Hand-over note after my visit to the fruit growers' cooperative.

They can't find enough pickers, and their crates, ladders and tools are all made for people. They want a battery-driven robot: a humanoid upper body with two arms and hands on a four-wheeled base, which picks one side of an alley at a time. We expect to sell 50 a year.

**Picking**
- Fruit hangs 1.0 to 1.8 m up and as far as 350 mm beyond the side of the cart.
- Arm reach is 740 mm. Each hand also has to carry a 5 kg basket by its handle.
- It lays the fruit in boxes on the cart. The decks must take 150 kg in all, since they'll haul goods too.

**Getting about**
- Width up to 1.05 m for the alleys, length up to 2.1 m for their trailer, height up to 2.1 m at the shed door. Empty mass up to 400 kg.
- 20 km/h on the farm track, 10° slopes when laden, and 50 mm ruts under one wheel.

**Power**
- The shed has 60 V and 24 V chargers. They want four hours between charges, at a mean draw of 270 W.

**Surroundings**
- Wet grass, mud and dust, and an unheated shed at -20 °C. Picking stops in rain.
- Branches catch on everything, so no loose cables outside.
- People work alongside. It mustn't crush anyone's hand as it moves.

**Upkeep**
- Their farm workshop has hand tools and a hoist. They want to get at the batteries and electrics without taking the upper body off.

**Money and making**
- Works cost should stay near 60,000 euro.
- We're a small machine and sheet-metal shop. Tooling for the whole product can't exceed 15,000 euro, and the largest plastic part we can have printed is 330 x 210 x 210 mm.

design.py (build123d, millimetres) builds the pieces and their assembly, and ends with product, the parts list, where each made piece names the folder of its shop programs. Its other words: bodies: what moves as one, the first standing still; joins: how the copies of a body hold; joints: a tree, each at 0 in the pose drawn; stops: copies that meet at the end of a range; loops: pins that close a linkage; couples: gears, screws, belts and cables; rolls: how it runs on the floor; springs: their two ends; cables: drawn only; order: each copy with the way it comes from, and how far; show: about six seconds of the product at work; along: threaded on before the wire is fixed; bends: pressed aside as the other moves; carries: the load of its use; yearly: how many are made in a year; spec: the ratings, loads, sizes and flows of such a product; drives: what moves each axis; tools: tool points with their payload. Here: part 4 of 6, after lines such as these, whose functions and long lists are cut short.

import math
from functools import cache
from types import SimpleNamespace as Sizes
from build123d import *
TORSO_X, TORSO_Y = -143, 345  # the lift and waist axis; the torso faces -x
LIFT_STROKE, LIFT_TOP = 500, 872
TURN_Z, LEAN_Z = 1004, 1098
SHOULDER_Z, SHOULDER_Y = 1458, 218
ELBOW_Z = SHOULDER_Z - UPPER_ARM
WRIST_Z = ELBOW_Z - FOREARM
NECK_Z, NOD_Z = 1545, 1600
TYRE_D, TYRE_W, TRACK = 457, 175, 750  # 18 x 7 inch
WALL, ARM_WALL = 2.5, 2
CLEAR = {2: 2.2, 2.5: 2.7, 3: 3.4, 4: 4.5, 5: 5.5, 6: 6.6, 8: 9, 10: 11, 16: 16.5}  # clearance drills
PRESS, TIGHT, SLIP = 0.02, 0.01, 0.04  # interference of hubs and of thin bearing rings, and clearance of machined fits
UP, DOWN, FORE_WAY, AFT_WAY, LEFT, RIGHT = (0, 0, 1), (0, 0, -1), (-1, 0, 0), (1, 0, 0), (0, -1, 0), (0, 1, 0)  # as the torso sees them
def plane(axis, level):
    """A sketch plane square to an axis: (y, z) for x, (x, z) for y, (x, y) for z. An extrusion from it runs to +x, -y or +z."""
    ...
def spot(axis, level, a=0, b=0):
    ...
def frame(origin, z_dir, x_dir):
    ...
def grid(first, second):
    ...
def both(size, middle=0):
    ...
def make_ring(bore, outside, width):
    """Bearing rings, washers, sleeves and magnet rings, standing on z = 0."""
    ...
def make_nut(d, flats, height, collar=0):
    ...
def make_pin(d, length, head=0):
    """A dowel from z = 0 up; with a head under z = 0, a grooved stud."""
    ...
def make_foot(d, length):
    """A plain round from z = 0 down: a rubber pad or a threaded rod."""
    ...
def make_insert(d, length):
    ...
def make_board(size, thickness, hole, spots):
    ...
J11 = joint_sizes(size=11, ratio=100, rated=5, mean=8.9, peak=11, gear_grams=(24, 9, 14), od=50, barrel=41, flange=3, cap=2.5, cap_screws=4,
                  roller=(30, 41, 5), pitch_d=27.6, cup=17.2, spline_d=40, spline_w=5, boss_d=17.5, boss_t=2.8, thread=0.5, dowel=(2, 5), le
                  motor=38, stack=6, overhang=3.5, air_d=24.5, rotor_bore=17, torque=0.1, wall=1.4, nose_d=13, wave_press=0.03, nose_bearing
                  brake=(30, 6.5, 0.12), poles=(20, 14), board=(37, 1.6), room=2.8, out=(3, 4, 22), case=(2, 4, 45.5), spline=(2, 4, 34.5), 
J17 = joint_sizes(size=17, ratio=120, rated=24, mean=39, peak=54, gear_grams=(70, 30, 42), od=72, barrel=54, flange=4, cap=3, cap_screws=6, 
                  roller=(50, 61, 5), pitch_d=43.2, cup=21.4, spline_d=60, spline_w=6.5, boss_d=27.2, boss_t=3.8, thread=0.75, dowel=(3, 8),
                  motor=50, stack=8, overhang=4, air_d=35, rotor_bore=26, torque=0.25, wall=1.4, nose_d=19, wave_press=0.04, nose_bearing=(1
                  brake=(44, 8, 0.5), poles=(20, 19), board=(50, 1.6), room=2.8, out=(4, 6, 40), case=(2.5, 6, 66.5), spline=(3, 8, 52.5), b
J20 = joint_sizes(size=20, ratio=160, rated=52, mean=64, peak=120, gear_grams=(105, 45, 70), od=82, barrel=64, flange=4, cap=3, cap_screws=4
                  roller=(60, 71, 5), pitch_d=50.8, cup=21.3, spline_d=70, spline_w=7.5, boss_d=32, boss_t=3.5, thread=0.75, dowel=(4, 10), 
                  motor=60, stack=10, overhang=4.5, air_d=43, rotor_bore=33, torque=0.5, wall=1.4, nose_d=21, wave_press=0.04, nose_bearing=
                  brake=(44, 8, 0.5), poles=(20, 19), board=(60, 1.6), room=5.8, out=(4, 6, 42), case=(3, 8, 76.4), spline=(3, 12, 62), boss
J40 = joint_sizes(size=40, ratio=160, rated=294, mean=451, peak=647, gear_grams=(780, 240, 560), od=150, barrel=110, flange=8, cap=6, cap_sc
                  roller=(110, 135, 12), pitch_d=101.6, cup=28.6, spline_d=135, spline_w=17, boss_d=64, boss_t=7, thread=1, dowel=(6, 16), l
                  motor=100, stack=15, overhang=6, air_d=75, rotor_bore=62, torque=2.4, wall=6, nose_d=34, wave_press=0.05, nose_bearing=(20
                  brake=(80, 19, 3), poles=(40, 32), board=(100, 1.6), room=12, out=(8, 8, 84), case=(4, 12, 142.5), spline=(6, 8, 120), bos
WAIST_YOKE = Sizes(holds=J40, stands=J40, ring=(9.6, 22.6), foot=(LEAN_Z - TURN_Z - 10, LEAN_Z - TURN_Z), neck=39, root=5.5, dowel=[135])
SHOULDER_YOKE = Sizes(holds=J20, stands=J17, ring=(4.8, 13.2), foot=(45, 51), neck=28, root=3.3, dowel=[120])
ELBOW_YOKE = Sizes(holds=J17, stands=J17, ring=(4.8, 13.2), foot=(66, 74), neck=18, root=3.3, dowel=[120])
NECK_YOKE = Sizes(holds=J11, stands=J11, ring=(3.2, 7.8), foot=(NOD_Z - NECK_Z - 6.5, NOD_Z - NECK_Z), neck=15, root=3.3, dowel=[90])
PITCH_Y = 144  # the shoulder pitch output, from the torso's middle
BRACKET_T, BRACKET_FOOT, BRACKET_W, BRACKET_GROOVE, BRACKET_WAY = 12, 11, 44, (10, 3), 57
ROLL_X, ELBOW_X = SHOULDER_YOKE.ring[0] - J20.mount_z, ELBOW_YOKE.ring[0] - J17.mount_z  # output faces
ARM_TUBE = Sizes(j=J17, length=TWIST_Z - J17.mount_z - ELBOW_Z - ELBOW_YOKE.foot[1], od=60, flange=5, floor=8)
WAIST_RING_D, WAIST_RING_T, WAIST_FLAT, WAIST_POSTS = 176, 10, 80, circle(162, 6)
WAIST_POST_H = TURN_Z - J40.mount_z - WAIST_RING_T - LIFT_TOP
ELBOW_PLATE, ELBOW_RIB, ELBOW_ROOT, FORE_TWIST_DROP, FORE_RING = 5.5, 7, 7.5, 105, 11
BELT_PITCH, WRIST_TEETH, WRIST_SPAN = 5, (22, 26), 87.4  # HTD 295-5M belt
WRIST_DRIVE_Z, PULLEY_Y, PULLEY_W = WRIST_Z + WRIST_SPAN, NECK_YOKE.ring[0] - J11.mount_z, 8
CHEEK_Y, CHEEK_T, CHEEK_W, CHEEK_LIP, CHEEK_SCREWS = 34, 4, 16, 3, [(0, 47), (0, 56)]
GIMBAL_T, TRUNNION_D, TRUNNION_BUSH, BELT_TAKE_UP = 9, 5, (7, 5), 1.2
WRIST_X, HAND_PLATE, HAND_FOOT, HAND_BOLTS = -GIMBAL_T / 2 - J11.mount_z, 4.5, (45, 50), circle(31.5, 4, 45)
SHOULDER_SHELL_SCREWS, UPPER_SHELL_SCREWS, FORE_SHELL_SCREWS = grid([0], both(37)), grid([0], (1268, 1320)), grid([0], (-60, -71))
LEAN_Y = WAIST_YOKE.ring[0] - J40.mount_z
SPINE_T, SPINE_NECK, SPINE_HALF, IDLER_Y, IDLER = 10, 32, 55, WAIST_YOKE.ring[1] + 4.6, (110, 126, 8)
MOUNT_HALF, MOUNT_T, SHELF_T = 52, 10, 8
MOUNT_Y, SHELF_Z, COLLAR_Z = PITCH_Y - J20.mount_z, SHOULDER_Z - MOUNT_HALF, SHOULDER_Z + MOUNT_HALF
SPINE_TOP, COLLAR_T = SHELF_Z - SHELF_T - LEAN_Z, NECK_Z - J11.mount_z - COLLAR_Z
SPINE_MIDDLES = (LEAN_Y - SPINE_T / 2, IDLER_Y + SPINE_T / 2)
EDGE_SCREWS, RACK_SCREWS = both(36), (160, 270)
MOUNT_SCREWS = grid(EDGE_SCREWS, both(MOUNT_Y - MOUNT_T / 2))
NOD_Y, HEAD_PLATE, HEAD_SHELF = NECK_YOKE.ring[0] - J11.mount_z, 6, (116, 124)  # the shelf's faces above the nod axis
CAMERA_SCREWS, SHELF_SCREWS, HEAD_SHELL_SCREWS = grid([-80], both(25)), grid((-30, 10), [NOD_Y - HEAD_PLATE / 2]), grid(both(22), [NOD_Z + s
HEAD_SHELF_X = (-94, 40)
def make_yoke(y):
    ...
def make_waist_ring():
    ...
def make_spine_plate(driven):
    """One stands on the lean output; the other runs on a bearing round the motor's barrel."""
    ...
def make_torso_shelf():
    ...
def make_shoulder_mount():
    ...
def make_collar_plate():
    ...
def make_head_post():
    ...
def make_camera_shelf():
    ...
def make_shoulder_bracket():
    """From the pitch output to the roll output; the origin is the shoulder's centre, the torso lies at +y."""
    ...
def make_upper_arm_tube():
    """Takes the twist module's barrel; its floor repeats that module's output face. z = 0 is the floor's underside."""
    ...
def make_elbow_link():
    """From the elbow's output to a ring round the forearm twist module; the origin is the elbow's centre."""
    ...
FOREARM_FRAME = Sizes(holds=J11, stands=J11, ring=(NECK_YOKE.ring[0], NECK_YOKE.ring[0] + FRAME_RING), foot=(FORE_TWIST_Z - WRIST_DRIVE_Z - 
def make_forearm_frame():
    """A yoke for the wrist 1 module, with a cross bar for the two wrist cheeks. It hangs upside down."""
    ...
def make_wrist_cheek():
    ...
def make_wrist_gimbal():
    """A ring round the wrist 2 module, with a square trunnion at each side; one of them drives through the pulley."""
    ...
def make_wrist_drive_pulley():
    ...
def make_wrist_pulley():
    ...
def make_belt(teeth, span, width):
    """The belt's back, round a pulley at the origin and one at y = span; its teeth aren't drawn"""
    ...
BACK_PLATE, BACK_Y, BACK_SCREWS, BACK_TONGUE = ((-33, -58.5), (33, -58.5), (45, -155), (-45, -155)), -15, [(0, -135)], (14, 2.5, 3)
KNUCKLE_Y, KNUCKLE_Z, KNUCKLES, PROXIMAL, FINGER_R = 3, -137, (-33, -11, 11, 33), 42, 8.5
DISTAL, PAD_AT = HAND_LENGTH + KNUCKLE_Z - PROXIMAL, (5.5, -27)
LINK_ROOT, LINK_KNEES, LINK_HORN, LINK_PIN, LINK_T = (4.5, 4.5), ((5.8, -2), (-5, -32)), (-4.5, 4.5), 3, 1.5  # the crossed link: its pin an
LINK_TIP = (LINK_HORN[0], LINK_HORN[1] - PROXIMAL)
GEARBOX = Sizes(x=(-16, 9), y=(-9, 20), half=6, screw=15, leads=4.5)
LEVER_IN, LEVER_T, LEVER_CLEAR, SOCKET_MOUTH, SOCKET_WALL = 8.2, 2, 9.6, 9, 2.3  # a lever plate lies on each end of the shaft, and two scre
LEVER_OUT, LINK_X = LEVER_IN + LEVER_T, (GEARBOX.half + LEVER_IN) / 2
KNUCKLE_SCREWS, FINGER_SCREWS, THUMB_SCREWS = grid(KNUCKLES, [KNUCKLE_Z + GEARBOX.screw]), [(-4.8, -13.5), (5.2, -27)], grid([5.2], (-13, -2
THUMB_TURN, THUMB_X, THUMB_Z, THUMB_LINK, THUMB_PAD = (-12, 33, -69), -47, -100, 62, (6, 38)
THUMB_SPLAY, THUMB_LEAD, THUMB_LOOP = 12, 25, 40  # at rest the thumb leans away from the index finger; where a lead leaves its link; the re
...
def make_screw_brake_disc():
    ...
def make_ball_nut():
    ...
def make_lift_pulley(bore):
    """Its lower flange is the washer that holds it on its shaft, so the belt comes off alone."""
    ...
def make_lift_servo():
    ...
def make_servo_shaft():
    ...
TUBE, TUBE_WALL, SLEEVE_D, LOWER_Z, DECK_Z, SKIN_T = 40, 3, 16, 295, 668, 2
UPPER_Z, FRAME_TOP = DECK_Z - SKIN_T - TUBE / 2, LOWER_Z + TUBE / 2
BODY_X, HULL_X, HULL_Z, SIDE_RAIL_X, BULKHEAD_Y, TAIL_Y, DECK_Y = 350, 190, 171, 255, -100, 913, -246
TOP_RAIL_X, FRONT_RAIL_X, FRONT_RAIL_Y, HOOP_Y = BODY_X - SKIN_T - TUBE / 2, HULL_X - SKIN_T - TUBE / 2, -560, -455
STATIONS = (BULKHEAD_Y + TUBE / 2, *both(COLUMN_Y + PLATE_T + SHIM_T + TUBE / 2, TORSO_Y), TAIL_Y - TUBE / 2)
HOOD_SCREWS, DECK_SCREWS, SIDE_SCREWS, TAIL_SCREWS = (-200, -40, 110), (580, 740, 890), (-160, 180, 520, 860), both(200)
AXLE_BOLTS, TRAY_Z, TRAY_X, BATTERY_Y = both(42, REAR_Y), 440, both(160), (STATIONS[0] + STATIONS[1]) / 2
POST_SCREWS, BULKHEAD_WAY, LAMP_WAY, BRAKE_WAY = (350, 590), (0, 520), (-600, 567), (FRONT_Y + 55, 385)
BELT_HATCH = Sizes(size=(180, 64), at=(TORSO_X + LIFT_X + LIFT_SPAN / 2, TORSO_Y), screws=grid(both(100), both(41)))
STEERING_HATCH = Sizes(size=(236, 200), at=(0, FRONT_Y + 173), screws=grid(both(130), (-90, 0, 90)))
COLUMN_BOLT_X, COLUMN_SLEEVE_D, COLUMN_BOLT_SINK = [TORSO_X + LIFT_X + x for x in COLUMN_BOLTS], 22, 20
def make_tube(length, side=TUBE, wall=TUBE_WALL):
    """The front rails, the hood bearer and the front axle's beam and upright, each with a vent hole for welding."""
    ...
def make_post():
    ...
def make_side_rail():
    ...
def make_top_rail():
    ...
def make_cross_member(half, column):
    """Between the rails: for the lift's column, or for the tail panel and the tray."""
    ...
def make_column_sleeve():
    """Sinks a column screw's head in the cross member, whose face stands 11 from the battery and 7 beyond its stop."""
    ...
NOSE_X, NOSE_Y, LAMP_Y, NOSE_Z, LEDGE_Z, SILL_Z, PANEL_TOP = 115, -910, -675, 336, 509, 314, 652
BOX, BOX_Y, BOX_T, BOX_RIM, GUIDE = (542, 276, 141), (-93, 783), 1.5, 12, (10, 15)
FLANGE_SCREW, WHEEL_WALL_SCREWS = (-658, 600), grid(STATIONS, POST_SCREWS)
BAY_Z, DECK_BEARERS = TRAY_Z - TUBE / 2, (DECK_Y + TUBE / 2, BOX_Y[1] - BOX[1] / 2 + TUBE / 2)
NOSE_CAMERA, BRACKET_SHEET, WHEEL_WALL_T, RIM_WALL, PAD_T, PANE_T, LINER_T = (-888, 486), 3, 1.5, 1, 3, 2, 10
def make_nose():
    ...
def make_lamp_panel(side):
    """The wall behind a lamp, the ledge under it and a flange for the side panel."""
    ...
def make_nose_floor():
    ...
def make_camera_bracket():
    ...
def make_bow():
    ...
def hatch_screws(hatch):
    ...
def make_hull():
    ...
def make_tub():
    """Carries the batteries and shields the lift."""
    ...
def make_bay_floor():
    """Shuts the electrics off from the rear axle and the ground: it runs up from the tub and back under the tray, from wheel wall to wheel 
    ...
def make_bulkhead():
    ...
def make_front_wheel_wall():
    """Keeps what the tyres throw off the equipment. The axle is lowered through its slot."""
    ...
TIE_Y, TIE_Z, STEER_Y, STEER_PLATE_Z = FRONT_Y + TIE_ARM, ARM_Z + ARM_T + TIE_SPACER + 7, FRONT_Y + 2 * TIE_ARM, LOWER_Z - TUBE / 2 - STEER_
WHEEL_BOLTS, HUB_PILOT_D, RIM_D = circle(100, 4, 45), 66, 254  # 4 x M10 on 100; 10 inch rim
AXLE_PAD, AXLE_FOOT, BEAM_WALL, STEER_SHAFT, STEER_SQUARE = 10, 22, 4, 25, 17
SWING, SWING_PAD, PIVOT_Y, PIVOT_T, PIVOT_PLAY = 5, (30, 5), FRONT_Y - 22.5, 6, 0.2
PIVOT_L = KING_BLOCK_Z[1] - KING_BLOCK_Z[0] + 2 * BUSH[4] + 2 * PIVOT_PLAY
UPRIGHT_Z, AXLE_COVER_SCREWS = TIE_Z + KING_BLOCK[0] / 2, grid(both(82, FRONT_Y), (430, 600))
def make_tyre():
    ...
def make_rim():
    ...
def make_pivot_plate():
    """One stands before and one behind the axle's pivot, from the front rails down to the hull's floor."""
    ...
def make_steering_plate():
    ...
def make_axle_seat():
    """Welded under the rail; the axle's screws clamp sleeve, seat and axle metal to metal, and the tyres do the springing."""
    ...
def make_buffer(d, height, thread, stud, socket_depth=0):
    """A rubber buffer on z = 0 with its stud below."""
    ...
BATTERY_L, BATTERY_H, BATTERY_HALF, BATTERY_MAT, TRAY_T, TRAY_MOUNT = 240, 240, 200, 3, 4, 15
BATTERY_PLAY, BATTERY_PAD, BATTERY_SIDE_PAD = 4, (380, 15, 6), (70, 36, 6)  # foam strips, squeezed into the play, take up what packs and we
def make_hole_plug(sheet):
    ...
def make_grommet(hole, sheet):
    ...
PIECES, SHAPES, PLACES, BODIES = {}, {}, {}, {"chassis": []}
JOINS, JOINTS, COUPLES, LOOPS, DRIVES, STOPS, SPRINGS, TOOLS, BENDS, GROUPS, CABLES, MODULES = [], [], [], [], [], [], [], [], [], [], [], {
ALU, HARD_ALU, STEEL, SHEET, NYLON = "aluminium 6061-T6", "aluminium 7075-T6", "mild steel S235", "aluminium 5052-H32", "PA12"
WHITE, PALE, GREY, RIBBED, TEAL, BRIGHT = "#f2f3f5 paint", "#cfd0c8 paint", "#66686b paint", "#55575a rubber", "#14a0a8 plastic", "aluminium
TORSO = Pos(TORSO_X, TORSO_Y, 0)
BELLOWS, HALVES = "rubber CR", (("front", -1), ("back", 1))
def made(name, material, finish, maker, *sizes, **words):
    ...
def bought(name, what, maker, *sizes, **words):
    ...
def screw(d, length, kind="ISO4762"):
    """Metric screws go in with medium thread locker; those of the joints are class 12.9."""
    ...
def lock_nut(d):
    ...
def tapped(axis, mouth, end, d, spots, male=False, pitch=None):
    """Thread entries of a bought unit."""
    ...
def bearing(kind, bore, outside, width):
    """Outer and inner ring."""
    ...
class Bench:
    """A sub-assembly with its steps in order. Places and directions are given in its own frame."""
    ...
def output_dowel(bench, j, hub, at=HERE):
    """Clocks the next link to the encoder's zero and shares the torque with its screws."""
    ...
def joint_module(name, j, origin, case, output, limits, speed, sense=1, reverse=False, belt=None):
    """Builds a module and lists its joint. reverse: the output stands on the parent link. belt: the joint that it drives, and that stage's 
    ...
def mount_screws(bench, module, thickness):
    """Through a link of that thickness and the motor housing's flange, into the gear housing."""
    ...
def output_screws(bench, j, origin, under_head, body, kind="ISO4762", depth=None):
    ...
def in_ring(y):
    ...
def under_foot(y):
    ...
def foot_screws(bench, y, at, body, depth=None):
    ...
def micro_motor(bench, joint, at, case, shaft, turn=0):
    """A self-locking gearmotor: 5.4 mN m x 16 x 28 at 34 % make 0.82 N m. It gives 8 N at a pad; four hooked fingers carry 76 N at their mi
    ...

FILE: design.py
def lever(bench, digit, threaded, at, body, pressed_on):
    piece = made(f"{digit} lever{' tapped' * threaded}", HARD_ALU, "grey aluminium", make_lever, digit == "Thumb", threaded)
    bench.put(piece, at * Pos(0, 0, -LEVER_OUT if threaded else LEVER_IN), Plane(at).z_dir * (-1 if threaded else 1), body, 6, press=pressed_on)


def finger(name, origin, hand):
    root, tip, link, at = f"{name} proximal", f"{name} distal", f"{name} link", finger_frame()
    dowel = lambda length: bought(f"Dowel {LINK_PIN}x{length}", f"ISO2338 {LINK_PIN}x{length}", make_pin, LINK_PIN, length)
    b = Bench(name, root, origin)
    motor, shaft = micro_motor(b, name, at, hand, root)
    b.put(dowel(8), at * Pos(*LINK_ROOT, 0), AFT_WAY, hand, 10, glue=motor)
    lever(b, "Finger", True, at, root, shaft)
    pin = b.put(dowel(20), at * Pos(0, -PROXIMAL, -10), AFT_WAY, travel=8, press=BODIES[root][-1])
    b.put(made("Proximal phalanx", NYLON, GREY, make_proximal_phalanx), way=AFT_WAY, travel=25)
    distal = b.put(made("Distal phalanx", NYLON, GREY, make_distal_phalanx), Pos(0, 0, -PROXIMAL), AFT_WAY, tip, 25)
    b.put(dowel(16), at * Pos(*LINK_TIP, -8), AFT_WAY, tip, 20, glue=distal)
    b.put(made("Finger link", "stainless steel 304", "stainless steel", make_finger_link), at * Pos(0, 0, LINK_X - LINK_T / 2), AFT_WAY, link, 10)
    lever(b, "Finger", False, at, root, [shaft, pin])
    b.screws(screw(2, 20, "ISO10642"), "z", LEVER_OUT, 1, FINGER_SCREWS, at)
    b.put(touch_pad(), frame((0, PAD_AT[0], PAD_AT[1] - PROXIMAL), RIGHT, UP), RIGHT, tip, 10, glue=distal)
    b.hinge(name, hand, root, (0, 0, 0), AFT_WAY, [0, 90])
    b.hinge(f"{name} tip", root, tip, (0, 0, -PROXIMAL), AFT_WAY)
    b.hinge(link, hand, link, (LINK_X, *LINK_ROOT), AFT_WAY)
    LOOPS.append({"between": [link, tip], "at": b.point(LINK_X, *LINK_TIP), "axis": b.way(AFT_WAY)})
    return b


def socket_screw(bench, at, body):
    bench.screws(screw(2.5, 6, "ISO10642"), "x", GEARBOX.x[1] + SOCKET_WALL, 1, [(GEARBOX.screw, 0)], at, body)


def thumb(word, origin, hand, turn_at):
    """Built from its tip up; both hands take the same pieces."""
    base, middle, tip = (f"{word} thumb {part}" for part in ("base", "metacarpal", "distal"))
    y = turn_at.position.Y
    first, second = thumb_frame(y, 0), thumb_frame(y, 1)
    b = Bench(f"{word} thumb", tip, origin)
    bone = b.put(made("Thumb tip", NYLON, GREY, make_thumb_tip), second)
    b.put(touch_pad(), second * frame((*THUMB_PAD, 0), AFT_WAY, RIGHT), AFT_WAY, travel=10, glue=bone)
    for k, at, link, parent, piece, place in ((2, second, tip, middle, made("Thumb metacarpal", NYLON, GREY, make_thumb_metacarpal), first),
                                              (1, first, middle, base, made("Thumb base", NYLON, GREY, make_thumb_base), Pos(0, y, 0))):
        joint, splay = f"{word} thumb flex {k}", THUMB_SPLAY * (k == 1)
        shaft, levers = micro_motor(b, joint, at, link, parent, -splay)[1], at * Rot(0, 0, -splay)
        socket_screw(b, at, link)
        for threaded in (True, False):
            lever(b, "Thumb", threaded, levers, parent, shaft)
        b.put(piece, place, -Plane(levers).y_dir, parent, 25)
        b.screws(screw(2, 20, "ISO10642"), "z", LEVER_OUT, 1, THUMB_SCREWS, levers, parent)
        b.hinge(joint, parent, link, tuple(at.position), LEFT, [0, 90] if k == 2 else [splay - 45, splay + 90])  # opposed and open, the thumb's pad stands 118 from the fingers
    t, at = Bench(f"{word} thumb drive", base, origin), frame(turn_at.position, UP, LEFT)
    shaft = micro_motor(t, f"{word} thumb turn", turn_at, hand, base)[1]
    for threaded in (True, False):
        lever(t, "Thumb", threaded, at, base, shaft)
    b.fit(t, AFT_WAY, 25)
    b.screws(screw(2, 20, "ISO10642"), "z", LEVER_OUT, 1, THUMB_SCREWS, at, base)
    b.hinge(f"{word} thumb turn", hand, base, tuple(at.position), Plane(turn_at).z_dir, [0, 90])
    JOINTS[-3:] = JOINTS[:-4:-1]
    return b


def touch_pad():
    return bought("Tactile pad", "tactile sensor array 22 x 11 in a rubber pad, self-adhesive", make_pad, 22, 11, 2, 4, material="rubber", finish="black rubber", grams=1)


def build_hand(side, word, origin):
    body, inward, outward = f"{word} hand", (0, -side, 0), (0, side, 0)
    y = lambda level: -side * level
    b = Bench(body, body, origin)
    palm = b.put(made(f"Palm {word}", NYLON, GREY, make_palm, side))
    for p in HAND_BOLTS:
        b.put(bought("Insert M4x6", "INSERT M4x6", make_insert, 4, 6), Pos(*p, -HAND_FOOT[1]), travel=12, press=palm)
    for x, name in zip(KNUCKLES, ("index", "middle", "ring", "little")):
        b.fit(finger(f"{word} {name} finger", origin * Pos(x, y(KNUCKLE_Y), KNUCKLE_Z) * Rot(0, 0, 90 + 90 * side), body), DOWN, 50)
    b.screws(screw(2.5, 6, "ISO10642"), "y", y(KNUCKLE_Y + GEARBOX.x[1] + SOCKET_WALL), -side, KNUCKLE_SCREWS)
    at = frame((THUMB_TURN[0], y(THUMB_TURN[1]), THUMB_TURN[2]), (0, 0, side), inward)
    b.fit(thumb(word, origin, body, at), FORE_WAY, 90)
    socket_screw(b, at, body)

    at = frame((0, y(HAND_BOARD_AT[0]), HAND_BOARD_AT[1]), outward, (-side, 0, 0))
    b.put(made("Hand board", "FR4", "green", make_board, HAND_BOARD, 1.6, 2.4, HAND_BOARD_SCREWS), at, outward, travel=30)
    b.screws(screw(2.2, 9.5, "TAPPING"), "z", 1.6, 1, HAND_BOARD_SCREWS, at)
    back = b.copy(made("Hand back", NYLON, "#c3c4c7 paint", make_hand_back), Rot(0, 0, 90 + 90 * side))
    b.steps.append({"put": [back], "path": [[0, 0, -BACK_TONGUE[2] - 0.5], b.way((0, 30 * side, 0))]})
    b.screws(screw(2.2, 9.5, "TAPPING"), "y", y(BACK_Y - 3), side, BACK_SCREWS)
    for x, z in MARKERS:
        b.put(made("Hand marker", "acrylic", "white plastic", make_disc, MARKER_D, MARKER_T), frame((x, y(MARKER_Y), z), outward, UP), outward, travel=10, glue=back)
    TOOLS.append({"on": palm, "at": b.point(0, y(25), -95), "payload_kg": 5})
    return b


def build_wrist(side, word, arm):
    """From the forearm twist module to the wrist 2 module."""
    fore, carrier, gimbal, hand, pulley = (f"{word} {part}" for part in ("forearm", "wrist carrier", "wrist gimbal", "hand", "wrist pulley"))
    at = frame((0, 0, WRIST_DRIVE_Z), DOWN, RIGHT)
    b = Bench(f"{word} wrist", carrier, arm)
    b.twist = joint_module(f"{word} forearm twist", J11, arm * at * under_foot(FOREARM_FRAME), fore, carrier, [-170, 170], 200, side)
    b.fit(b.twist)
    b.link = b.put(made("Forearm frame", HARD_ALU, BRIGHT, make_forearm_frame), at, DOWN, travel=20)
    foot_screws(b, FOREARM_FRAME, at, carrier)
    drive = joint_module(pulley, J11, arm * at * in_ring(FOREARM_FRAME), carrier, pulley, None, 170, belt=(f"{word} wrist 1", WRIST_TEETH[1] / WRIST_TEETH[0]))
    b.fit(drive, LEFT, 70)
    mount_screws(b, drive, FOREARM_FRAME.ring[1] - FOREARM_FRAME.ring[0])
    small = b.put(made("Wrist drive pulley", HARD_ALU, BRIGHT, make_wrist_drive_pulley), frame((0, PULLEY_Y, WRIST_DRIVE_Z), LEFT, AFT_WAY), LEFT, pulley, 20)
    output_screws(b, J11, drive.origin, PULLEY_W - 3, pulley)

    g = Bench(gimbal, gimbal, arm * Pos(0, 0, WRIST_Z))
    ring = g.put(made("Wrist gimbal", HARD_ALU, BRIGHT, make_wrist_gimbal), frame((0, 0, 0), AFT_WAY, UP))
    module = joint_module(f"{word} wrist 2", J11, g.origin * frame((WRIST_X, 0, 0), AFT_WAY, RIGHT), gimbal, hand, [-90, 90], 200, -side)
    g.fit(module, FORE_WAY, 50)
    mount_screws(g, module, GIMBAL_T)
    p = Bench(f"{word} pulley and belt", gimbal, g.origin * frame((0, PULLEY_Y, 0), LEFT, AFT_WAY))
    large = p.put(made("Wrist pulley", HARD_ALU, BRIGHT, make_wrist_pulley), press=ring)
    what = "carbon-cord polyurethane timing belt 295-5M, 6 wide"
    belt = p.put(bought("Wrist belt", what, make_belt, WRIST_TEETH[::-1], WRIST_SPAN, 6, material="TPU", finish="black rubber", grams=7), Pos(0, 0, 1.15), DOWN, carrier, 15)
    g.fit(p, LEFT, 20)
    for s in (-1, 1):
        g.put(bought("Dowel 5x12", "ISO2338 5x12", make_pin, TRUNNION_D, 12), frame((0, s * (CHEEK_Y + 3.5), 0), (0, -s, 0), UP), (0, s, 0), travel=15, press=ring)
    b.fit(g, LEFT, 75)
    for s in (-1, 1):
        c = Bench(f"{word} wrist cheek {(s + 3) // 2}", carrier, arm * frame((0, s * CHEEK_Y, WRIST_Z), (0, s, 0), (-s, 0, 0)))
        cheek = c.put(made("Wrist cheek", HARD_ALU, BRIGHT, make_wrist_cheek))
        c.put(bought("Trunnion bush", "wrapped composite bush 5 x 7 x 5", make_ring, TRUNNION_D + SLIP, TRUNNION_BUSH[0] + 2 * PRESS, TRUNNION_BUSH[1], material="steel", finish="bronze"),
              Pos(0, 0, -0.4), DOWN, travel=10, press=cheek)
        b.fit(c, (0, s, 0), 15)
        BENDS.append([f"Wrist bellows-{(side + 3) // 2}", cheek])
    b.ring = b.put(made("Cuff ring", HARD_ALU, BRIGHT, make_cuff_ring), Pos(0, 0, WRIST_Z), body=fore, travel=190)
    for s in (-1, 1):
        b.screws(screw(4, 12, "ISO7380"), "y", s * (CHEEK_Y + CHEEK_T), s, CHEEK_SCREWS, Pos(0, 0, WRIST_Z))
    b.hinge(f"{word} wrist 1", carrier, gimbal, (0, 0, WRIST_Z), RIGHT, [-40, 40])
    COUPLES.append({"follows": pulley, "drive": f"{word} wrist 1", "between": [small, large], "belt": belt})
    b.module, b.belt = module, belt
    return b


def build_arm(side, torso):
    word = "left" if side < 0 else "right"
    bracket, shoulder, upper, fore, hand = (f"{word} {part}" for part in ("shoulder bracket", "shoulder", "upper arm", "forearm", "hand"))
    arm = TORSO * Pos(0, side * SHOULDER_Y, 0)
    top, elbow = Pos(0, 0, SHOULDER_Z), frame((0, 0, ELBOW_Z), DOWN, AFT_WAY)
    b = Bench(f"{word} arm", upper, arm)
    floor = Pos(0, 0, ELBOW_Z + ELBOW_YOKE.foot[1])
    output_dowel(b, ARM_TUBE.j, b.put(made("Upper arm tube", ALU, BRIGHT, make_upper_arm_tube), floor), floor)
    twist = joint_module(f"{word} arm twist", J17, arm * top * under_foot(SHOULDER_YOKE), upper, shoulder, [-170, 170], 180, side, reverse=True)
    b.fit(twist, UP, 50)
    mount_screws(b, twist, ARM_TUBE.flange)
    b.put(made("Shoulder yoke", HARD_ALU, BRIGHT, make_yoke, SHOULDER_YOKE), top, body=shoulder, travel=20)
    foot_screws(b, SHOULDER_YOKE, top, shoulder)
    roll = joint_module(f"{word} shoulder roll", J20, arm * top * in_ring(SHOULDER_YOKE), shoulder, bracket, [-20, 120], 150, side, reverse=True)
    b.fit(roll, FORE_WAY, 90)
    mount_screws(b, roll, SHOULDER_YOKE.ring[1] - SHOULDER_YOKE.ring[0])
    yoke = b.put(made("Elbow yoke", HARD_ALU, BRIGHT, make_yoke, ELBOW_YOKE), elbow, DOWN, travel=20)
    foot_screws(b, ELBOW_YOKE, elbow, upper, ARM_TUBE.floor)
    bend = joint_module(f"{word} elbow", J17, arm * elbow * in_ring(ELBOW_YOKE), upper, fore, [0, 130], 180, -side)
    b.fit(bend, FORE_WAY, 90)
    mount_screws(b, bend, ELBOW_YOKE.ring[1] - ELBOW_YOKE.ring[0])

    f = Bench(fore, fore, arm)
    f.put(made("Elbow link", HARD_ALU, BRIGHT, make_elbow_link), Pos(0, 0, ELBOW_Z))
    wrist = build_wrist(side, word, arm)
    f.fit(wrist, DOWN, 40)
    mount_screws(f, wrist.twist, FORE_RING)
    b.fit(f, FORE_WAY, 90)
    output_screws(b, J17, bend.origin, ELBOW_PLATE, fore, "ISO10642")
    sleeve = b.put(made("Elbow bellows", BELLOWS, RIBBED, make_elbow_bellows, flexible=True), Pos(0, 0, ELBOW_Z) * Rot(0, 0, 90 + 90 * side), DOWN, fore, 330)
    h = build_hand(side, word, arm * Pos(0, 0, WRIST_Z))
    h.put(made("Hand yoke", HARD_ALU, BRIGHT, make_hand_yoke), travel=20)
    h.screws(screw(4, 10), "z", -HAND_FOOT[0], 1, HAND_BOLTS)
    b.fit(h, FORE_WAY, 100)
    output_screws(b, J11, wrist.module.origin, HAND_PLATE, hand, "ISO10642")
    cuff = b.put(made("Wrist bellows", BELLOWS, RIBBED, make_wrist_bellows, flexible=True), Pos(0, 0, WRIST_Z), DOWN, hand, 260, glue=f"Palm {word}-1")  # its upper end is bonded to the cuff ring
    BENDS.extend([[sleeve, yoke], [cuff, wrist.link], [cuff, wrist.belt], [cuff, wrist.ring]])

    pitch = MODULES[f"{word} shoulder pitch"]
    torso.put(made("Shoulder bellows", BELLOWS, RIBBED, make_shoulder_bellows), frame((0, side * SOCKET_Y, SHOULDER_Z), (0, side, 0), AFT_WAY), (0, side, 0), "torso", 40, glue="Chest front-1")
    arm_bracket = torso.put(made("Shoulder bracket", HARD_ALU, BRIGHT, make_shoulder_bracket), Pos(0, side * SHOULDER_Y, SHOULDER_Z) * Rot(90 + 90 * side, 0, 0), (0, side, 0), bracket, 30)
    output_screws(torso, J20, pitch.origin, BRACKET_FOOT, bracket, "ISO10642")
    torso.fit(b, AFT_WAY, 200)
    output_screws(torso, J20, roll.origin, BRACKET_T - 4, bracket)

    at = Pos(0, side * SHOULDER_Y, 0)
    for title, maker, body, bosses in (("Shoulder", make_shoulder_shell, shoulder, SHOULDER_BOSSES), ("Upper arm", make_upper_arm_shell, upper, UPPER_BOSSES), ("Forearm", make_forearm_shell, fore, FORE_BOSSES)):
        halves = [torso.put(made(f"{title} {half} {word}", NYLON, WHITE, maker, way, side), at, (way, 0, 0), body, 70) for half, way in HALVES]
        torso.screws(screw(2.2, 9.5, "TAPPING"), "x", BOSS_FLOOR, 1, [(-side * y, z) for y, z in bosses], at, body)
        if body != shoulder:
            BENDS.extend([sleeve, half] for half in halves)
        else:
            brush = bought(f"Shoulder brush {word}", "self-adhesive pile weather strip with a film fin, 14 high, cut to length", make_shoulder_brush, side, material="felt", finish="#e6e7e9 plastic", flexible=True)
            BENDS.append([torso.put(brush, at, UP, body, 40, glue=halves[1]), arm_bracket])
    JOINS.append([sleeve, halves[0], "glue"])  # its lower end is bonded likewise, to the half that is screwed to the link; the rubber stretches by 30 % at full bend
    BENDS.extend([cuff, half] for half in halves)
    torso.screws(screw(3, 10), "x", SHOULDER_YOKE.ring[1] + BOSS_FLOOR, 1, SHOULDER_SHELL_SCREWS, at * top, shoulder)
    torso.screws(screw(3, 8), "x", ARM_TUBE.od / 2 + BOSS_FLOOR, 1, UPPER_SHELL_SCREWS, at, upper)
    torso.screws(screw(3, 10), "x", ELBOW_X - ELBOW_PLATE - BOSS_FLOOR, -1, FORE_SHELL_SCREWS, at * Pos(0, 0, ELBOW_Z), fore)


def stereo_camera(name, length):
    return bought(name, f"line-laser stereo camera, {length} long, 12 to 24 V 8 W, Ethernet", make_stereo_camera, length, material="aluminium", finish="black paint", grams=2 * length,
                  threads=tapped("z", 0, 10, 4, [(0, y) for _, y in CAMERA_SCREWS]))


def build_torso():
    """The frame on the lean axis, with the shoulder pitch modules, the neck and the head's post."""
    s = Bench("shoulder girdle", "torso", TORSO)
    s.put(made("Torso shelf", ALU, BRIGHT, make_torso_shelf), Pos(0, 0, SHELF_Z - SHELF_T))
    for side, word in ((-1, "left"), (1, "right")):
        p = Bench(f"{word} shoulder mount", "torso", TORSO)
        p.put(made("Shoulder mount", ALU, BRIGHT, make_shoulder_mount), frame((0, side * (MOUNT_Y - MOUNT_T), SHOULDER_Z), (0, side, 0), AFT_WAY))
        pitch = joint_module(f"{word} shoulder pitch", J20, TORSO * frame((0, side * PITCH_Y, SHOULDER_Z), (0, -side, 0), (-side, 0, 0)), "torso", f"{word} shoulder bracket", [-170, 170], 150, -side)
        p.fit(pitch, (0, side, 0), 50)
        mount_screws(p, pitch, MOUNT_T)
        s.fit(p, UP, 20)
    s.screws(screw(5, 20), "z", SHELF_Z - SHELF_T, -1, MOUNT_SCREWS)

    b = Bench("upper body", "torso", TORSO)
    at = frame((0, 0, LEAN_Z), UP, RIGHT)
    b.put(made("Waist ring", ALU, BRIGHT, make_waist_ring), Pos(0, 0, LIFT_TOP + WAIST_POST_H), body="lift")
    turn = joint_module("waist turn", J40, TORSO * at * under_foot(WAIST_YOKE), "lift", "waist", [-180, 180], 60, -1)
    b.fit(turn, UP, 80)
    mount_screws(b, turn, WAIST_RING_T)
    b.put(made("Waist yoke", HARD_ALU, BRIGHT, make_yoke, WAIST_YOKE), at, body="waist", travel=20)
    foot_screws(b, WAIST_YOKE, at, "waist")
    lean = joint_module("waist lean", J40, TORSO * at * in_ring(WAIST_YOKE), "waist", "torso", [-15, 45], 30, -1)
    b.fit(lean, LEFT, 160)
    mount_screws(b, lean, WAIST_YOKE.ring[1] - WAIST_YOKE.ring[0])
    b.put(made("Driven spine plate", ALU, BRIGHT, make_spine_plate, True), frame((0, LEAN_Y, LEAN_Z), LEFT, AFT_WAY), LEFT, travel=40)
    output_screws(b, J40, lean.origin, SPINE_T, "torso")
    i = Bench("idler", "torso", TORSO * frame((0, IDLER_Y + SPINE_T, LEAN_Z), LEFT, AFT_WAY))
    plate = i.put(made("Idler spine plate", ALU, BRIGHT, make_spine_plate, False))
    outer, inner = bearing("thin section ball", *IDLER)
    rings = i.unit([(outer, "torso", None), (inner, "waist", None)], Pos(0, 0, SPINE_T - IDLER[2]), travel=20)
    JOINS.extend([[rings[0], plate, "press"], [rings[1], "Motor housing 40-2", "glue"]])  # retaining compound on the barrel
    b.fit(i, RIGHT, 70)
    b.fit(s, UP, 20)
    b.screws(screw(5, 16), "z", SHELF_Z - 5, 1, grid(EDGE_SCREWS, SPINE_MIDDLES))

    n = Bench("neck", "neck", TORSO)
    at = frame((0, 0, NOD_Z), UP, RIGHT)
    n.put(made("Collar plate", ALU, BRIGHT, make_collar_plate), Pos(0, 0, COLLAR_Z), body="torso")
    pan = joint_module("head turn", J11, TORSO * at * under_foot(NECK_YOKE), "torso", "neck", [-80, 80], 60, -1)
    n.fit(pan, UP, 40)
    mount_screws(n, pan, COLLAR_T)
    n.put(made("Neck yoke", HARD_ALU, BRIGHT, make_yoke, NECK_YOKE), at, travel=20)
    foot_screws(n, NECK_YOKE, at, "neck")
    nod = joint_module("head nod", J11, TORSO * at * in_ring(NECK_YOKE), "neck", "head", [-30, 60], 60)  # at -32 the chin would meet the chest
    n.fit(nod, LEFT, 60)
    mount_screws(n, nod, NECK_YOKE.ring[1] - NECK_YOKE.ring[0])
    n.put(made("Head post", ALU, BRIGHT, make_head_post), frame((0, NOD_Y, NOD_Z), LEFT, AFT_WAY), LEFT, "head", 20)
    output_screws(n, J11, nod.origin, HEAD_PLATE - 3, "head")
    b.fit(n, UP, 40)
    b.screws(screw(5, 16), "z", COLLAR_Z + COLLAR_T, 1, MOUNT_SCREWS)
    return b


def panel_fitting(bench, name, what, at, sheet, size, finish, body=None):
    """A 22 mm device with its ring nut behind the panel."""
    out = (at * Pos(0, 0, 1)).position - at.position
    fitting = bench.put(bought(name, what, make_panel_fitting, 22, *size, material="PA6", finish=finish, threads=tapped("z", 0, -14, 22, [(0, 0)], True, 1)), at, out, body, 50)
    bench.put(ring_nut(22, 28, 4, 1), at * Pos(0, 0, -sheet - 4), -out, body, size[2])
    return fitting


def ring_nut(d, flats, height, pitch, kind="thin"):
    return bought(f"Ring nut M{d}", f"{kind} ring nut M{d} x {pitch}", make_nut, d, flats, height, material="steel", finish="zinc steel", threads=tapped("z", 0, height, d, [(0, 0)], pitch=pitch))

def stop_button(bench, at, sheet):
    return panel_fitting(bench, "Emergency stop", "mushroom stop button, 36 mm head, twist release, 2 NC", at, sheet, (36, 25, 34), "#d3171c plastic")


def buffer(d, height, thread, stud, socket_depth=0):
    threads = tapped("z", 0, -stud, thread, [(0, 0)], True) + (tapped("z", height, height - socket_depth, thread, [(0, 0)]) if socket_depth else [])
    return bought(f"Rubber buffer {d}", f"rubber buffer {d} x {height}, stud M{thread} x {stud}", make_buffer, d, height, thread, stud, socket_depth, material="rubber", finish="black rubber", threads=threads)


def washer(d, outside, thickness):
    return bought(f"Washer {outside}", f"large washer {CLEAR[d]} x {outside} x {thickness}", make_ring, CLEAR[d], outside, thickness, material="steel", finish="zinc steel")


def foot(name, d, height):
    return bought(name, f"FOOT {d}x{height}", make_foot, d, height)


def fan():
    return bought("Fan", "axial fan 60 x 15, 24 V 2 W", make_fan, material="PBT", finish="black plastic", grams=35)


def hole_plug(name, sheet):
    return bought(name, f"snap-in blanking cap, head 13, for a 10 mm hole in {sheet} mm sheet", make_hole_plug, sheet, material="PA6", finish="#cfd0c8 plastic")


def grommet(bench, hole, sheet, at):
    bench.put(bought(f"Grommet {hole}", f"rubber grommet for a {hole} mm hole", make_grommet, hole, sheet, material="rubber", finish="black rubber"), at.location, at.z_dir, travel=20)


def dress_torso(b):
    """Equipment, shells and bellows of hip, chest and head."""
    rack = frame((SPINE_HALF + RACK_T, 0, 0), AFT_WAY, RIGHT)
    b.put(made("Rack plate", ALU, BRIGHT, make_rack_plate), rack * Pos(0, 0, -RACK_T), AFT_WAY, travel=20)
    b.screws(screw(4, 12), "z", 0, 1, grid(SPINE_MIDDLES, [LEAN_Z + z for z in RACK_SCREWS]), rack)
    b.put(fan(), rack * Pos(*FAN_AT), AFT_WAY, travel=20)
    b.screws(screw(4, 25), "z", FAN[1], 1, FAN_SCREWS, rack * Pos(*FAN_AT))
    for at in ARM_CONTROLLERS:
        b.put(bought("Arm controller", "motion controller 24 V 5 W with Ethernet, CAN, audio, 12 V out, looped 50 A supply studs and fused 25 A and 2 A outputs", make_unit, ARM_CONTROLLER, 4, material="aluminium", finish="black paint", grams=110), rack * Pos(*at), AFT_WAY, travel=20)
        b.screws(screw(4, 6), "z", 2, 1, unit_screws(ARM_CONTROLLER, at), rack)
    for half, way in HALVES:
        b.put(made(f"Belly {half}", NYLON, WHITE, make_belly_shell, way), way=(way, 0, 0), body="waist")
        b.screws(screw(4, 12), "x", way * (J40.od / 2 + BOSS_FLOOR), way, [(sum(WAIST_YOKE.ring) / 2, LEAN_Z)], body="waist")
    for half, way in HALVES:
        s = Bench(f"hip {half}", "lift", TORSO)
        hip = s.put(made(f"Hip {half}", NYLON, WHITE, make_hip_shell, way))
        c = Bench(f"chest {half}", "torso", TORSO)
        midriff = c.put(made(f"Midriff {half}", NYLON, WHITE, make_chest_shell, way, 1))
        c.put(made(f"Chest {half}", NYLON, WHITE, make_chest_shell, way, 2), travel=20, glue=midriff)
        c.put(made(f"Waistband {half}", NYLON, WHITE, make_chest_shell, way, 0), way=DOWN, travel=20, glue=midriff)
        if way < 0:
            s.put(bought("Display", "touch display 5 inch, 24 V 2 W, CAN", make_pad, *DISPLAY, 4, material="glass", finish="#2a2b2e plastic", grams=85), DISPLAY_SEAT, (-0.98, 0, 0.19), travel=20, glue=hip)
            c.put(bought("Speaker", "loudspeaker 50 mm, 6 W, 4 ohm", make_speaker, material="steel", finish="black paint", grams=45), frame((SPEAKER_AT[0], 0, SPEAKER_AT[1]), AFT_WAY, UP), AFT_WAY, glue=midriff)
        else:
            stop_button(c, STOP_SEAT, WALL)
        b.fit(s, (way, 0, 0))
        b.screws(screw(4, 12), "x", way * (WAIST_FLAT + BOSS_FLOOR), way, [(0, LIFT_TOP + WAIST_POST_H + WAIST_RING_T / 2)], body="lift")
        b.fit(c, (way, 0, 0))
    b.screws(screw(2.9, 13, "TAPPING"), "x", BOSS_FLOOR, 1, HIP_BOSSES, body="lift")
    b.screws(screw(2.9, 13, "TAPPING"), "x", BOSS_FLOOR, 1, CHEST_BOSSES)
    b.screws(screw(4, 10), "z", BOSS_FLOOR, 1, CHEST_POSTS, rack)
    collar = b.put(made("Neck bellows", BELLOWS, RIBBED, make_neck_bellows, flexible=True), Pos(0, 0, NECK_FOOT), travel=230, glue="Chest front-1")
    b.put(made("Camera shelf", ALU, BRIGHT, make_camera_shelf), Pos(0, 0, NOD_Z + HEAD_SHELF[0]), body="head", travel=20)
    b.screws(screw(3, 16), "z", NOD_Z + HEAD_SHELF[1], 1, SHELF_SCREWS, body="head")
    b.put(stereo_camera("Head camera", 120), Pos(CAMERA_SCREWS[0][0], 0, NOD_Z + HEAD_SHELF[1]), body="head", travel=20)
    b.screws(screw(4, 16), "z", NOD_Z + HEAD_SHELF[0], -1, CAMERA_SCREWS, body="head")
    for half, way in HALVES:
        h = Bench(f"head {half}", "head", TORSO)
        shell = h.put(made(f"Head {half}", NYLON, WHITE, make_head_shell, way))
        BENDS.append([collar, h.put(made(f"Neck cowl {half}", NYLON, GREY, make_neck_cowl, way), way=(-0.8 * way, 0, 0.6), glue=shell)])
        if way < 0:
            h.put(made("Visor", "PC", "#4d4f52 plastic", make_visor), Pos(VISOR_X, 0, sum(VISOR_Z) / 2), AFT_WAY, glue=shell)
            h.put(bought("Microphone", "electret microphone capsule 6 x 5", make_disc, 6, 5, material="aluminium", finish="black paint"), frame((MICROPHONE[0], 0, MICROPHONE[1]), AFT_WAY, UP), AFT_WAY, glue=shell)
        b.fit(h, (way, 0, 0))
    b.screws(screw(3, 10), "x", HEAD_SHELF_X[1] + BOSS_FLOOR, 1, HEAD_SHELL_SCREWS, body="head")
    b.screws(screw(2.9, 13, "TAPPING"), "x", BOSS_FLOOR, 1, HEAD_BOSSES, body="head")
    for side in (-1, 1):
        at, out = frame((0, side * (EAR_Y - EAR_DEPTH), EAR_Z), (0, side, 0), UP), (0, side, 0)
        b.put(bought("Ear ring", "three-colour LED light ring 65 mm, 12 V 1 W", make_ring, EAR_DISC_D + 0.4, EAR_RING_D, EAR_DEPTH, material="PC", finish=TEAL), at, out, "head", 10, glue="Head back-1")
        b.put(made("Ear disc", "acrylic", "#d9dadd plastic", make_disc, EAR_DISC_D, EAR_DEPTH), at, out, "head", 10, glue="Head back-1")


def build_lift():
    origin = TORSO * Pos(LIFT_X, 0, 0)
    what = "rolled ball screw 20 x 5 with flanged nut, thread 576 long, ends machined"
    b = Bench("lift column", "chassis", origin)
    bridge = b.put(made("Lift bridge", ALU, BRIGHT, make_lift_bridge))
    outer, inner = bearing("paired angular contact", *THRUST_BEARING)
    b.unit([(outer, "chassis", bridge), (inner, "lift screw", None)], Pos(0, 0, BRIDGE_Z[1] - THRUST_BEARING[2]), travel=30)
    b.put(made("Thrust cap", ALU, BRIGHT, make_thrust_cap), Pos(0, 0, BRIDGE_Z[1]), travel=20)
    brake = "spring-applied brake 1.5 N m, 24 V 8 W, D bore 20, 56 x 24"
    disc = b.unit([(bought("Screw brake", brake, make_screw_brake, material="steel", finish="zinc steel"), "chassis", None),
                   (bought("Screw brake disc", brake, make_screw_brake_disc, material="steel", finish="blackened steel"), "lift screw", None)], Pos(0, 0, SCREW_BRAKE_Z), travel=20)[1]
    b.screws(screw(4, 40), "z", SCREW_BRAKE_Z + SCREW_BRAKE[1], 1, THRUST_CAP_SCREWS)
    end_thread = lambda z: tapped("z", z + 0.5, z + 15.5, 5, [(0, 0)])
    threads = tapped("z", THREAD_START, THREAD_TOP, 20, [(0, 0)], True, 5) + tapped("z", 200, 212, 15, [(0, 0)], True, 1) + end_thread(LIFT_PULLEY_Z)
    n = Bench("screw and nut block", "lift", origin)
    spindle, nut = n.unit([(bought("Ball screw", what, make_ball_screw, material="bearing steel", finish="bright steel", grams=1450, threads=threads), "lift screw", None),
                           (bought("Ball nut", what, make_ball_nut, material="bearing steel", finish="grey steel", grams=338, threads=tapped("z", -10, 41, 20, [(0, 0)], pitch=5)), "lift", None)], travel=80)
    PLACES["Ball nut"][0] *= Pos(0, 0, NUT_BLOCK_Z[0])
    JOINS.append([disc, spindle, "glue"])
    n.put(made("Nut block", ALU, BRIGHT, make_nut_block), travel=600)
    n.screws(screw(6, 25), "z", NUT_BLOCK_Z[0] - 10, -1, NUT_SCREWS)
    b.fit(n)
    b.put(ring_nut(15, 21, 10, 1, "self-locking"), Pos(0, 0, BRIDGE_Z[1] - THRUST_BEARING[2] - 10), DOWN, "lift screw", 40)

    what = "size 20 profile rail, 650 long, with two carriages"
    for side in (-1, 1):
        s = Bench(f"column side {(side + 3) // 2}", "chassis", origin * frame((0, side * COLUMN_Y, 0), (0, -side, 0), (side, 0, 0)))
        plate = s.put(made("Column plate", ALU, "#8b8d90 paint", make_column_plate), Rot(0, 180, 0))
        s.put(bought("Lift rail", what, make_rail, material="bearing steel", finish="ground steel", grams=1480), travel=20)
        s.screws(screw(5, 20), "z", 9, 1, RAIL_SCREWS)
        for z in BLOCKS_Z[::-1]:
            s.put(bought("Rail carriage", what, make_rail_block, material="bearing steel", finish="grey steel", grams=300, threads=tapped("z", BLOCK[2], BLOCK[2] - 6, 5, BLOCK_SCREWS)), Pos(0, z, 0), LEFT, "lift", 200)
        for x, z in STOP_PINS:
            s.put(bought("Stop pin", "ISO2338 {}x{}".format(*STOP_PIN), make_pin, *STOP_PIN), Pos(-x, z, -PLATE_T), travel=40, press=plate)
        m, at = Bench(f"mast side {(side + 3) // 2}", "lift", s.origin * Pos(0, 0, BLOCK[2])), Pos(-DOG_X, DOG_Z) * Rot(0, 180, 0)
        m.put(made("Mast plate", ALU, BRIGHT, make_mast_plate))
        dog = m.put(made("Stop dog", ALU, BRIGHT, make_stop_dog), at, DOWN, travel=20)
        m.screws(screw(6, 25), "z", -PLATE_T, -1, DOG_SCREWS, at)
        for way in (-1, 1):
            m.put(foot("Stop pad", *STOP_PAD), at * frame((0, way * DOG[1] / 2, DOG[2] - STOP_PAD[0] / 2), (0, -way, 0), UP), (0, way, 0), travel=10, glue=dog)
        s.fit(m, UP, 30)
        for z in BLOCKS_Z:
            s.screws(screw(5, 12), "z", BLOCK[2] + PLATE_T - 5, 1, BLOCK_SCREWS, Pos(0, z, 0), "lift")
        b.fit(s, (0, side, 0), 30)
        b.screws(screw(6, 25), "y", side * (MAST_Y + PLATE_T), side, NUT_BLOCK_SCREWS, body="lift")
    for y, z in TARGETS:
        b.put(lock_nut(6), frame((MAST_W / 2, y, z), AFT_WAY, UP), AFT_WAY, "lift", 10)
        b.screws(screw(6, 20), "x", TARGET_X - 6, 1, [(y, z)], body="lift")
    for side in (-1, 1):
        b.put(made("Mast cover", SHEET, BRIGHT, make_mast_cover), frame((side * (MAST_W / 2 + 1) - 1, 0, 0), AFT_WAY, RIGHT), UP, "lift", 560)
        b.screws(screw(4, 8, "ISO7380"), "x", side * (MAST_W / 2 + 2), side, grid(both(MAST_Y + PLATE_T / 2), MAST_COVER_SCREWS), body="lift")
        w = Bench(f"column end {(side + 3) // 2}", "chassis", origin * frame((side * (WALL_X - PLATE_T / 2), 0, 0), (side, 0, 0), (0, side, 0)))
        w.put(made("Column wall", ALU, "#8b8d90 paint", make_column_wall, threads=tapped("z", 0, PLATE_T, 8, LIMIT_SWITCHES + TRIP_SENSORS, pitch=1)))
        for p in TRIP_SENSORS * (side > 0):
            w.put(bought("Trip sensor", "inductive sensor M8 x 1, 22 long, flush, senses at 2 mm, 24 V, NO", make_disc, 8, TRIP_SENSOR_L, material="stainless steel", finish="nickel", grams=7,
                         threads=tapped("z", 0, TRIP_SENSOR_L, 8, [(0, 0)], True, 1)), Pos(*p, PLATE_T - TRIP_SENSOR_L), DOWN, travel=20)
            w.put(ring_nut(8, 13, 4, 1), Pos(*p, -4), DOWN, travel=20)
        b.fit(w, (side, 0, 0), 60)
    for side in (-1, 1):
        b.screws(screw(6, 20), "y", side * (COLUMN_Y + PLATE_T - 6), side, grid(both(WALL_X), WALL_SCREWS))
    b.screws(screw(6, 40), "z", BRIDGE_Z[0], -1, grid(both(WALL_X), BRIDGE_SCREWS))
    for y, z in LIMIT_SWITCHES:
        b.put(bought("Limit switch", "inductive limit switch M8 x 1, 35 long, senses at 2 mm, 24 V, NC", make_disc, 8, 35, material="stainless steel", finish="nickel", grams=10, threads=tapped("z", 0, 35, 8, [(0, 0)], True, 1)),
              frame((SWITCH_X, y, z), AFT_WAY, UP), AFT_WAY, travel=40)
        b.put(ring_nut(8, 13, 4, 1), frame((COLUMN_W / 2, y, z), AFT_WAY, UP), AFT_WAY, travel=20)

    what = "servo motor 60 V 400 W, 1.27 N m, 60 flange, with brake and multi-turn absolute encoder"
    servo = b.unit([(bought("Lift servo", what, make_lift_servo, material="aluminium", finish="black paint", grams=1600), "chassis", None),
                    (bought("Lift servo shaft", what, make_servo_shaft, material="steel", finish="bright steel", threads=end_thread(LIFT_PULLEY_Z - SERVO_Z)), "lift motor", None)], Pos(LIFT_SPAN, 0, SERVO_Z), travel=50)
    b.screws(screw(5, 25), "z", SERVO_Z + 7, 1, SERVO_SCREWS, Pos(LIFT_SPAN, 0, 0))
    for x, y in SERVO_SCREWS:
        b.put(lock_nut(5), frame((LIFT_SPAN + x, y, BRIDGE_Z[0]), DOWN, AFT_WAY), DOWN, travel=15)
    pulleys = [b.put(bought(f"Lift pulley {bore}", f"pulley HTD 5M with one flange, {LIFT_TEETH} teeth, D bore {bore}", make_lift_pulley, bore, material="aluminium", finish=BRIGHT), Pos(x, 0, LIFT_PULLEY_Z), DOWN, body, 30, press=shaft)
               for bore, x, body, shaft in ((14, LIFT_SPAN, "lift motor", servo[1]), (12, 0, "lift screw", spindle))]
    belt = b.put(bought("Lift belt", "timing belt HTD 350-5M, 9 wide", make_belt, (LIFT_TEETH, LIFT_TEETH), LIFT_SPAN, 9, material="rubber", finish="black rubber", grams=12), frame((0, 0, LIFT_PULLEY_Z + 1), UP, LEFT), DOWN, travel=20)
    for x, body in ((LIFT_SPAN, "lift motor"), (0, "lift screw")):
        b.put(washer(5, 45, 2), Pos(x, 0, LIFT_PULLEY_Z - 2), DOWN, body, 10)
        b.screws(screw(5, 12), "z", LIFT_PULLEY_Z - 2, -1, [(x, 0)], body=body)
    JOINTS.append({"name": "lift", "type": "slide", "on": "chassis", "moves": "lift", "at": b.point(0, COLUMN_Y - 15, BLOCKS_Z[1]), "axis": UP, "range": [0, LIFT_STROKE]})
    b.hinge("lift screw", "chassis", "lift screw", (0, 0, BRIDGE_Z[1] - 9), UP)
    b.hinge("lift motor", "chassis", "lift motor", (LIFT_SPAN, 0, SERVO_Z), UP)
    COUPLES.extend([{"follows": "lift screw", "drive": "lift", "ratio": -360 / 5, "between": [spindle, nut], "unit": True}, {"follows": "lift motor", "drive": "lift screw", "between": pulleys, "belt": belt}])
    STOPS.extend([{"joint": "lift", "at": 0, "between": ["Stop pad-1", "Stop pin-1"]}, {"joint": "lift", "at": LIFT_STROKE, "between": ["Stop pad-2", "Stop pin-2"]}])
    DRIVES.append({"joint": "lift", "by": servo, "rated": 1400, "peak": 4200, "speed": 150, "brake": True})  # 1.27 N m on a 5 mm lead at 88 %
    return b


def fit_trip_collar(cart):
    b, name, spring = Bench("robot", "chassis", TORSO * Pos(LIFT_X, 0, 0)), "trip collar", TRIP_SPRING
    glide = bought("Glide tape", "self-adhesive nylon glide tape 12 x 0.8, 60 long", make_pad, *GLIDE, 0, material="PA6", finish="white plastic")
    seats = [(-side * spring.x, side * (COLUMN_Y + PLATE_T / 2)) for side in (-1, 1)]
    for k, (side, seat) in enumerate(zip((-1, 1), seats)):
        for (axis, level, face), p in grid((("y", COLUMN_Y + PLATE_T, "Column plate"), ("x", COLUMN_W / 2, "Column wall")), GLIDE_AT):
            b.put(glide, frame(spot(axis, side * level, *p), spot(axis, side), UP), tuple(spot(axis, side)), travel=10, glue=f"{face}-{k + 1}")
        coil = b.put(made("Trip spring", "stainless steel 304", "stainless steel", make_ring, spring.outer - 2 * spring.wire, spring.outer, spring.fitted), Pos(*seat, TRIP_SPRING_Z), travel=50)
        SPRINGS.append({"copy": coil, "from": ["chassis", b.point(*seat, TRIP_SPRING_Z)], "to": [name, b.point(*seat, TRIP_SPRING_Z + spring.fitted)]})
    c = Bench("collar and wiper", name, b.origin)
    collar = c.put(made("Trip collar", STEEL, "#8b8d90 paint", make_trip_collar))
    for seat in seats:
        c.put(bought("Spring peg", "weld pin ISO 13918 UT 6 x 10, steel", make_pin, *spring.peg, material="steel", finish="#8b8d90 paint"), frame((*seat, TRIP_Z[1] - TRIP_T), DOWN, AFT_WAY), DOWN, travel=100, weld=collar)
    c.put(made("Mast wiper", "rubber EPDM", "#8b8d90 rubber", make_mast_wiper), Pos(0, 0, TRIP_Z[1]), travel=20, glue=collar)
    b.fit(c, UP, 120)
    heads = [b.screws(screw(5, 8), "y", side * (COLUMN_Y + PLATE_T), side, [(0, TRIP_STOP_Z)])[0] for side in (-1, 1)]
    JOINTS.append({"name": name, "type": "slide", "on": "chassis", "moves": name, "at": b.point(0, 0, GLIDE_AT[0][1]), "axis": DOWN, "range": [0, TRIP_TRAVEL]})
    STOPS.extend({"joint": name, "at": end, "between": [collar, heads[0]]} for end in (0, TRIP_TRAVEL))
    cart.steps += b.steps


def build_frame():
    """The weldment: tubes, walls, hull and nose. It is powder coated as one."""
    b, low, high, bearers = Bench("frame", "chassis"), {}, {}, {}
    steel = lambda name, maker, *sizes: made(name, STEEL, PALE, maker, *sizes)
    upright = lambda x: frame((x, 0, 0), (1, 0, 0), (0, 1, 0))
    rails = [b.put(steel("Side rail", make_side_rail), Pos(-SIDE_RAIL_X, 0, LOWER_Z))]
    for y in STATIONS:
        name = "Cross member" if y < STATIONS[-1] else "Tail member"
        low[y] = b.put(steel(name, make_cross_member, SIDE_RAIL_X, y < STATIONS[-1]), Pos(0, y, LOWER_Z), weld=rails)
    rails.append(b.put("Side rail", Pos(SIDE_RAIL_X, 0, LOWER_Z), weld=list(low.values())))
    post = steel("Post", make_post)
    posts = {y: [b.put(post, Pos(x, y, 0), weld=rail) for x, rail in zip(both(SIDE_RAIL_X), rails)] for y in STATIONS}
    bay = b.put(steel("Bay floor", make_bay_floor), travel=400, weld=[*rails, *posts[STATIONS[-1]]])
    for y in STATIONS[2:]:
        bearers[y] = b.put("Tail member", Pos(0, y, TRAY_Z), travel=250, weld=posts[y] + [bay] * (y == STATIONS[-1]))
    for y in STATIONS:
        column = y in STATIONS[1:3]
        high[y] = b.put(steel("Column bearer" if column else "Deck bearer", make_cross_member, TOP_RAIL_X, column), Pos(0, y, UPPER_Z), weld=posts[y])
    tops = [b.put(steel("Top rail", make_top_rail), Pos(x, 0, UPPER_Z), weld=list(high.values())) for x in both(TOP_RAIL_X)]
    sleeve = steel("Bolt sleeve", make_ring, CLEAR[10], SLEEVE_D, TUBE)  # keeps the axle's bolts from crushing the tubes
    for (x, rail), y in grid(list(zip(both(SIDE_RAIL_X), rails)), AXLE_BOLTS):
        b.put(sleeve, Pos(x, y, LOWER_Z - TUBE / 2), travel=45, weld=rail)
    for x, rail in zip(both(SIDE_RAIL_X), rails):
        b.put(steel("Axle seat", make_axle_seat), Pos(x, 0, LOWER_Z - TUBE / 2 - AXLE_PAD), DOWN, weld=rail)
    for (z, members), y in grid(((LOWER_Z, low), (UPPER_Z, high)), STATIONS[1:3]):
        out = (0, math.copysign(1, y - TORSO_Y), 0)
        for x in COLUMN_BOLT_X:
            b.put(steel("Column sleeve", make_column_sleeve), frame((x, y - out[1] * TUBE / 2, z), out, UP), out, travel=45, weld=members[y])
    fronts = [b.put(steel("Front rail", make_tube, BULKHEAD_Y - FRONT_RAIL_Y), frame((x, FRONT_RAIL_Y, LOWER_Z), (0, 1, 0), (-1, 0, 0)), (0, -1, 0), weld=low[STATIONS[0]]) for x in both(FRONT_RAIL_X)]
    bulkhead = b.put(steel("Bulkhead", make_bulkhead), plane("y", BULKHEAD_Y).location, (0, -1, 0), travel=500, weld=[low[STATIONS[0]], *posts[STATIONS[0]]])
    b.put(steel("Steering plate", make_steering_plate), Pos(0, STEER_Y, STEER_PLATE_Z), DOWN, weld=fronts)
    pivots = [b.put(steel("Pivot plate", make_pivot_plate), plane("y", y + PIVOT_T / 2).location, DOWN, weld=fronts) for y in both((PIVOT_L + PIVOT_T) / 2, PIVOT_Y)]
    hoop = [b.put(post, Pos(x, HOOP_Y, 0), weld=rail) for x, rail in zip(both(FRONT_RAIL_X), fronts)]
    b.put(steel("Hood bearer", make_tube, 2 * FRONT_RAIL_X + TUBE), frame((-FRONT_RAIL_X - TUBE / 2, HOOP_Y, UPPER_Z), (1, 0, 0), (0, -1, 0)), weld=hoop)
    t = Bench("tub and stops", "chassis")
    tub = t.put(steel("Tub", make_tub), weld=[*rails, bulkhead, bay])
    for y in both((BATTERY_L + GUIDE[0]) / 2 + BATTERY_PLAY, BATTERY_Y):
        t.put(steel("Battery stop", make_pad, 2 * BATTERY_HALF, *GUIDE, 0), Pos(0, y, HULL_Z + SKIN_T), weld=tub)
    b.fit(t, DOWN)
    for side, front in zip((-1, 1), fronts):
        b.put(steel("Front wheel wall", make_front_wheel_wall), upright(side * (FRONT_RAIL_X + TUBE / 2 + 0.75) - 0.75), travel=400, weld=[front, hoop[side > 0], bulkhead])
    for y in DECK_BEARERS:
        b.put("Deck bearer", Pos(0, y, UPPER_Z), weld=tops)
    hull = b.put(steel("Hull", make_hull), way=DOWN, weld=[*fronts, *pivots, bulkhead])
    bow = b.put(steel("Bow", make_bow), way=(0, -1, 0), weld=hull)
    n = Bench("nose", "chassis")
    nose = n.put(steel("Nose", make_nose))
    floor = n.put(steel("Nose floor", make_nose_floor), Pos(0, 0, NOSE_Z), (0, 1, 0), travel=300, weld=[nose, bow])
    n.put(steel("Camera bracket", make_camera_bracket), way=(0, 1, 0), travel=300, weld=floor)
    for side, word in ((-1, "left"), (1, "right")):
        n.put(steel(f"Lamp panel {word}", make_lamp_panel, side), way=(0, 1, 0), travel=300, weld=nose)
        JOINS.append([nose, f"Front wheel wall-{(side + 3) // 2}", "weld"])
    b.fit(n, (0, -1, 0))
    for k, (side, word) in enumerate(((-1, "left"), (1, "right"))):  # the nuts are set after coating
        b.rivet_nuts(5, "z", UPPER_Z + TUBE / 2, 1, grid([side * TOP_RAIL_X], HOOD_SCREWS + DECK_SCREWS), tops[k])
        b.rivet_nuts(5, "x", side * (BODY_X - SKIN_T), side, grid(SIDE_SCREWS, [UPPER_Z - 4]), tops[k])
        b.rivet_nuts(5, "x", side * (BODY_X - SKIN_T), side, [FLANGE_SCREW], f"Lamp panel {word}-1")
        b.rivet_nuts(5, "x", side * (FRONT_RAIL_X + TUBE / 2 + WHEEL_WALL_T), side, AXLE_COVER_SCREWS, f"Front wheel wall-{k + 1}")
        b.rivet_nuts(6, "z", FRAME_TOP, 1, [(side * SIDE_RAIL_X, BATTERY_Y)], rails[k])
        for y in STATIONS:
            b.rivet_nuts(5, "x", side * (SIDE_RAIL_X + TUBE / 2), side, grid([y], POST_SCREWS), posts[y][k])
    for z, members in ((LOWER_Z, low), (UPPER_Z, high)):
        b.rivet_nuts(5, "y", TAIL_Y, 1, grid(TAIL_SCREWS, [z - 4]), members[STATIONS[-1]])
    for y, bearer in bearers.items():
        b.rivet_nuts(6, "z", TRAY_Z + TUBE / 2, 1, grid(TRAY_X, [y]), bearer)
    for hatch, sheet in ((BELT_HATCH, tub), (STEERING_HATCH, hull)):
        b.rivet_nuts(5, "z", HULL_Z, -1, hatch_screws(hatch), sheet)
    return b


def fit_wheel(b, name, at, side):
    w = Bench(f"{name} and tyre", name, at * Pos(0, 0, TRACK / 2))
    what = "tubeless wheel 18 x 7 - 10 on a steel rim, 4 x 100, 200 kg"
    w.unit([(bought("Rim", what, make_rim, material="steel", finish="#2b2b2d paint", grams=3300), name, None), (bought("Tyre", what, make_tyre, material="rubber", finish="#121212 rubber", grams=4200), name, None)])
    b.fit(w, (side, 0, 0), 250)
    b.screws(screw(10, 16), "z", TRACK / 2 + 4, 1, WHEEL_BOLTS, at, name)
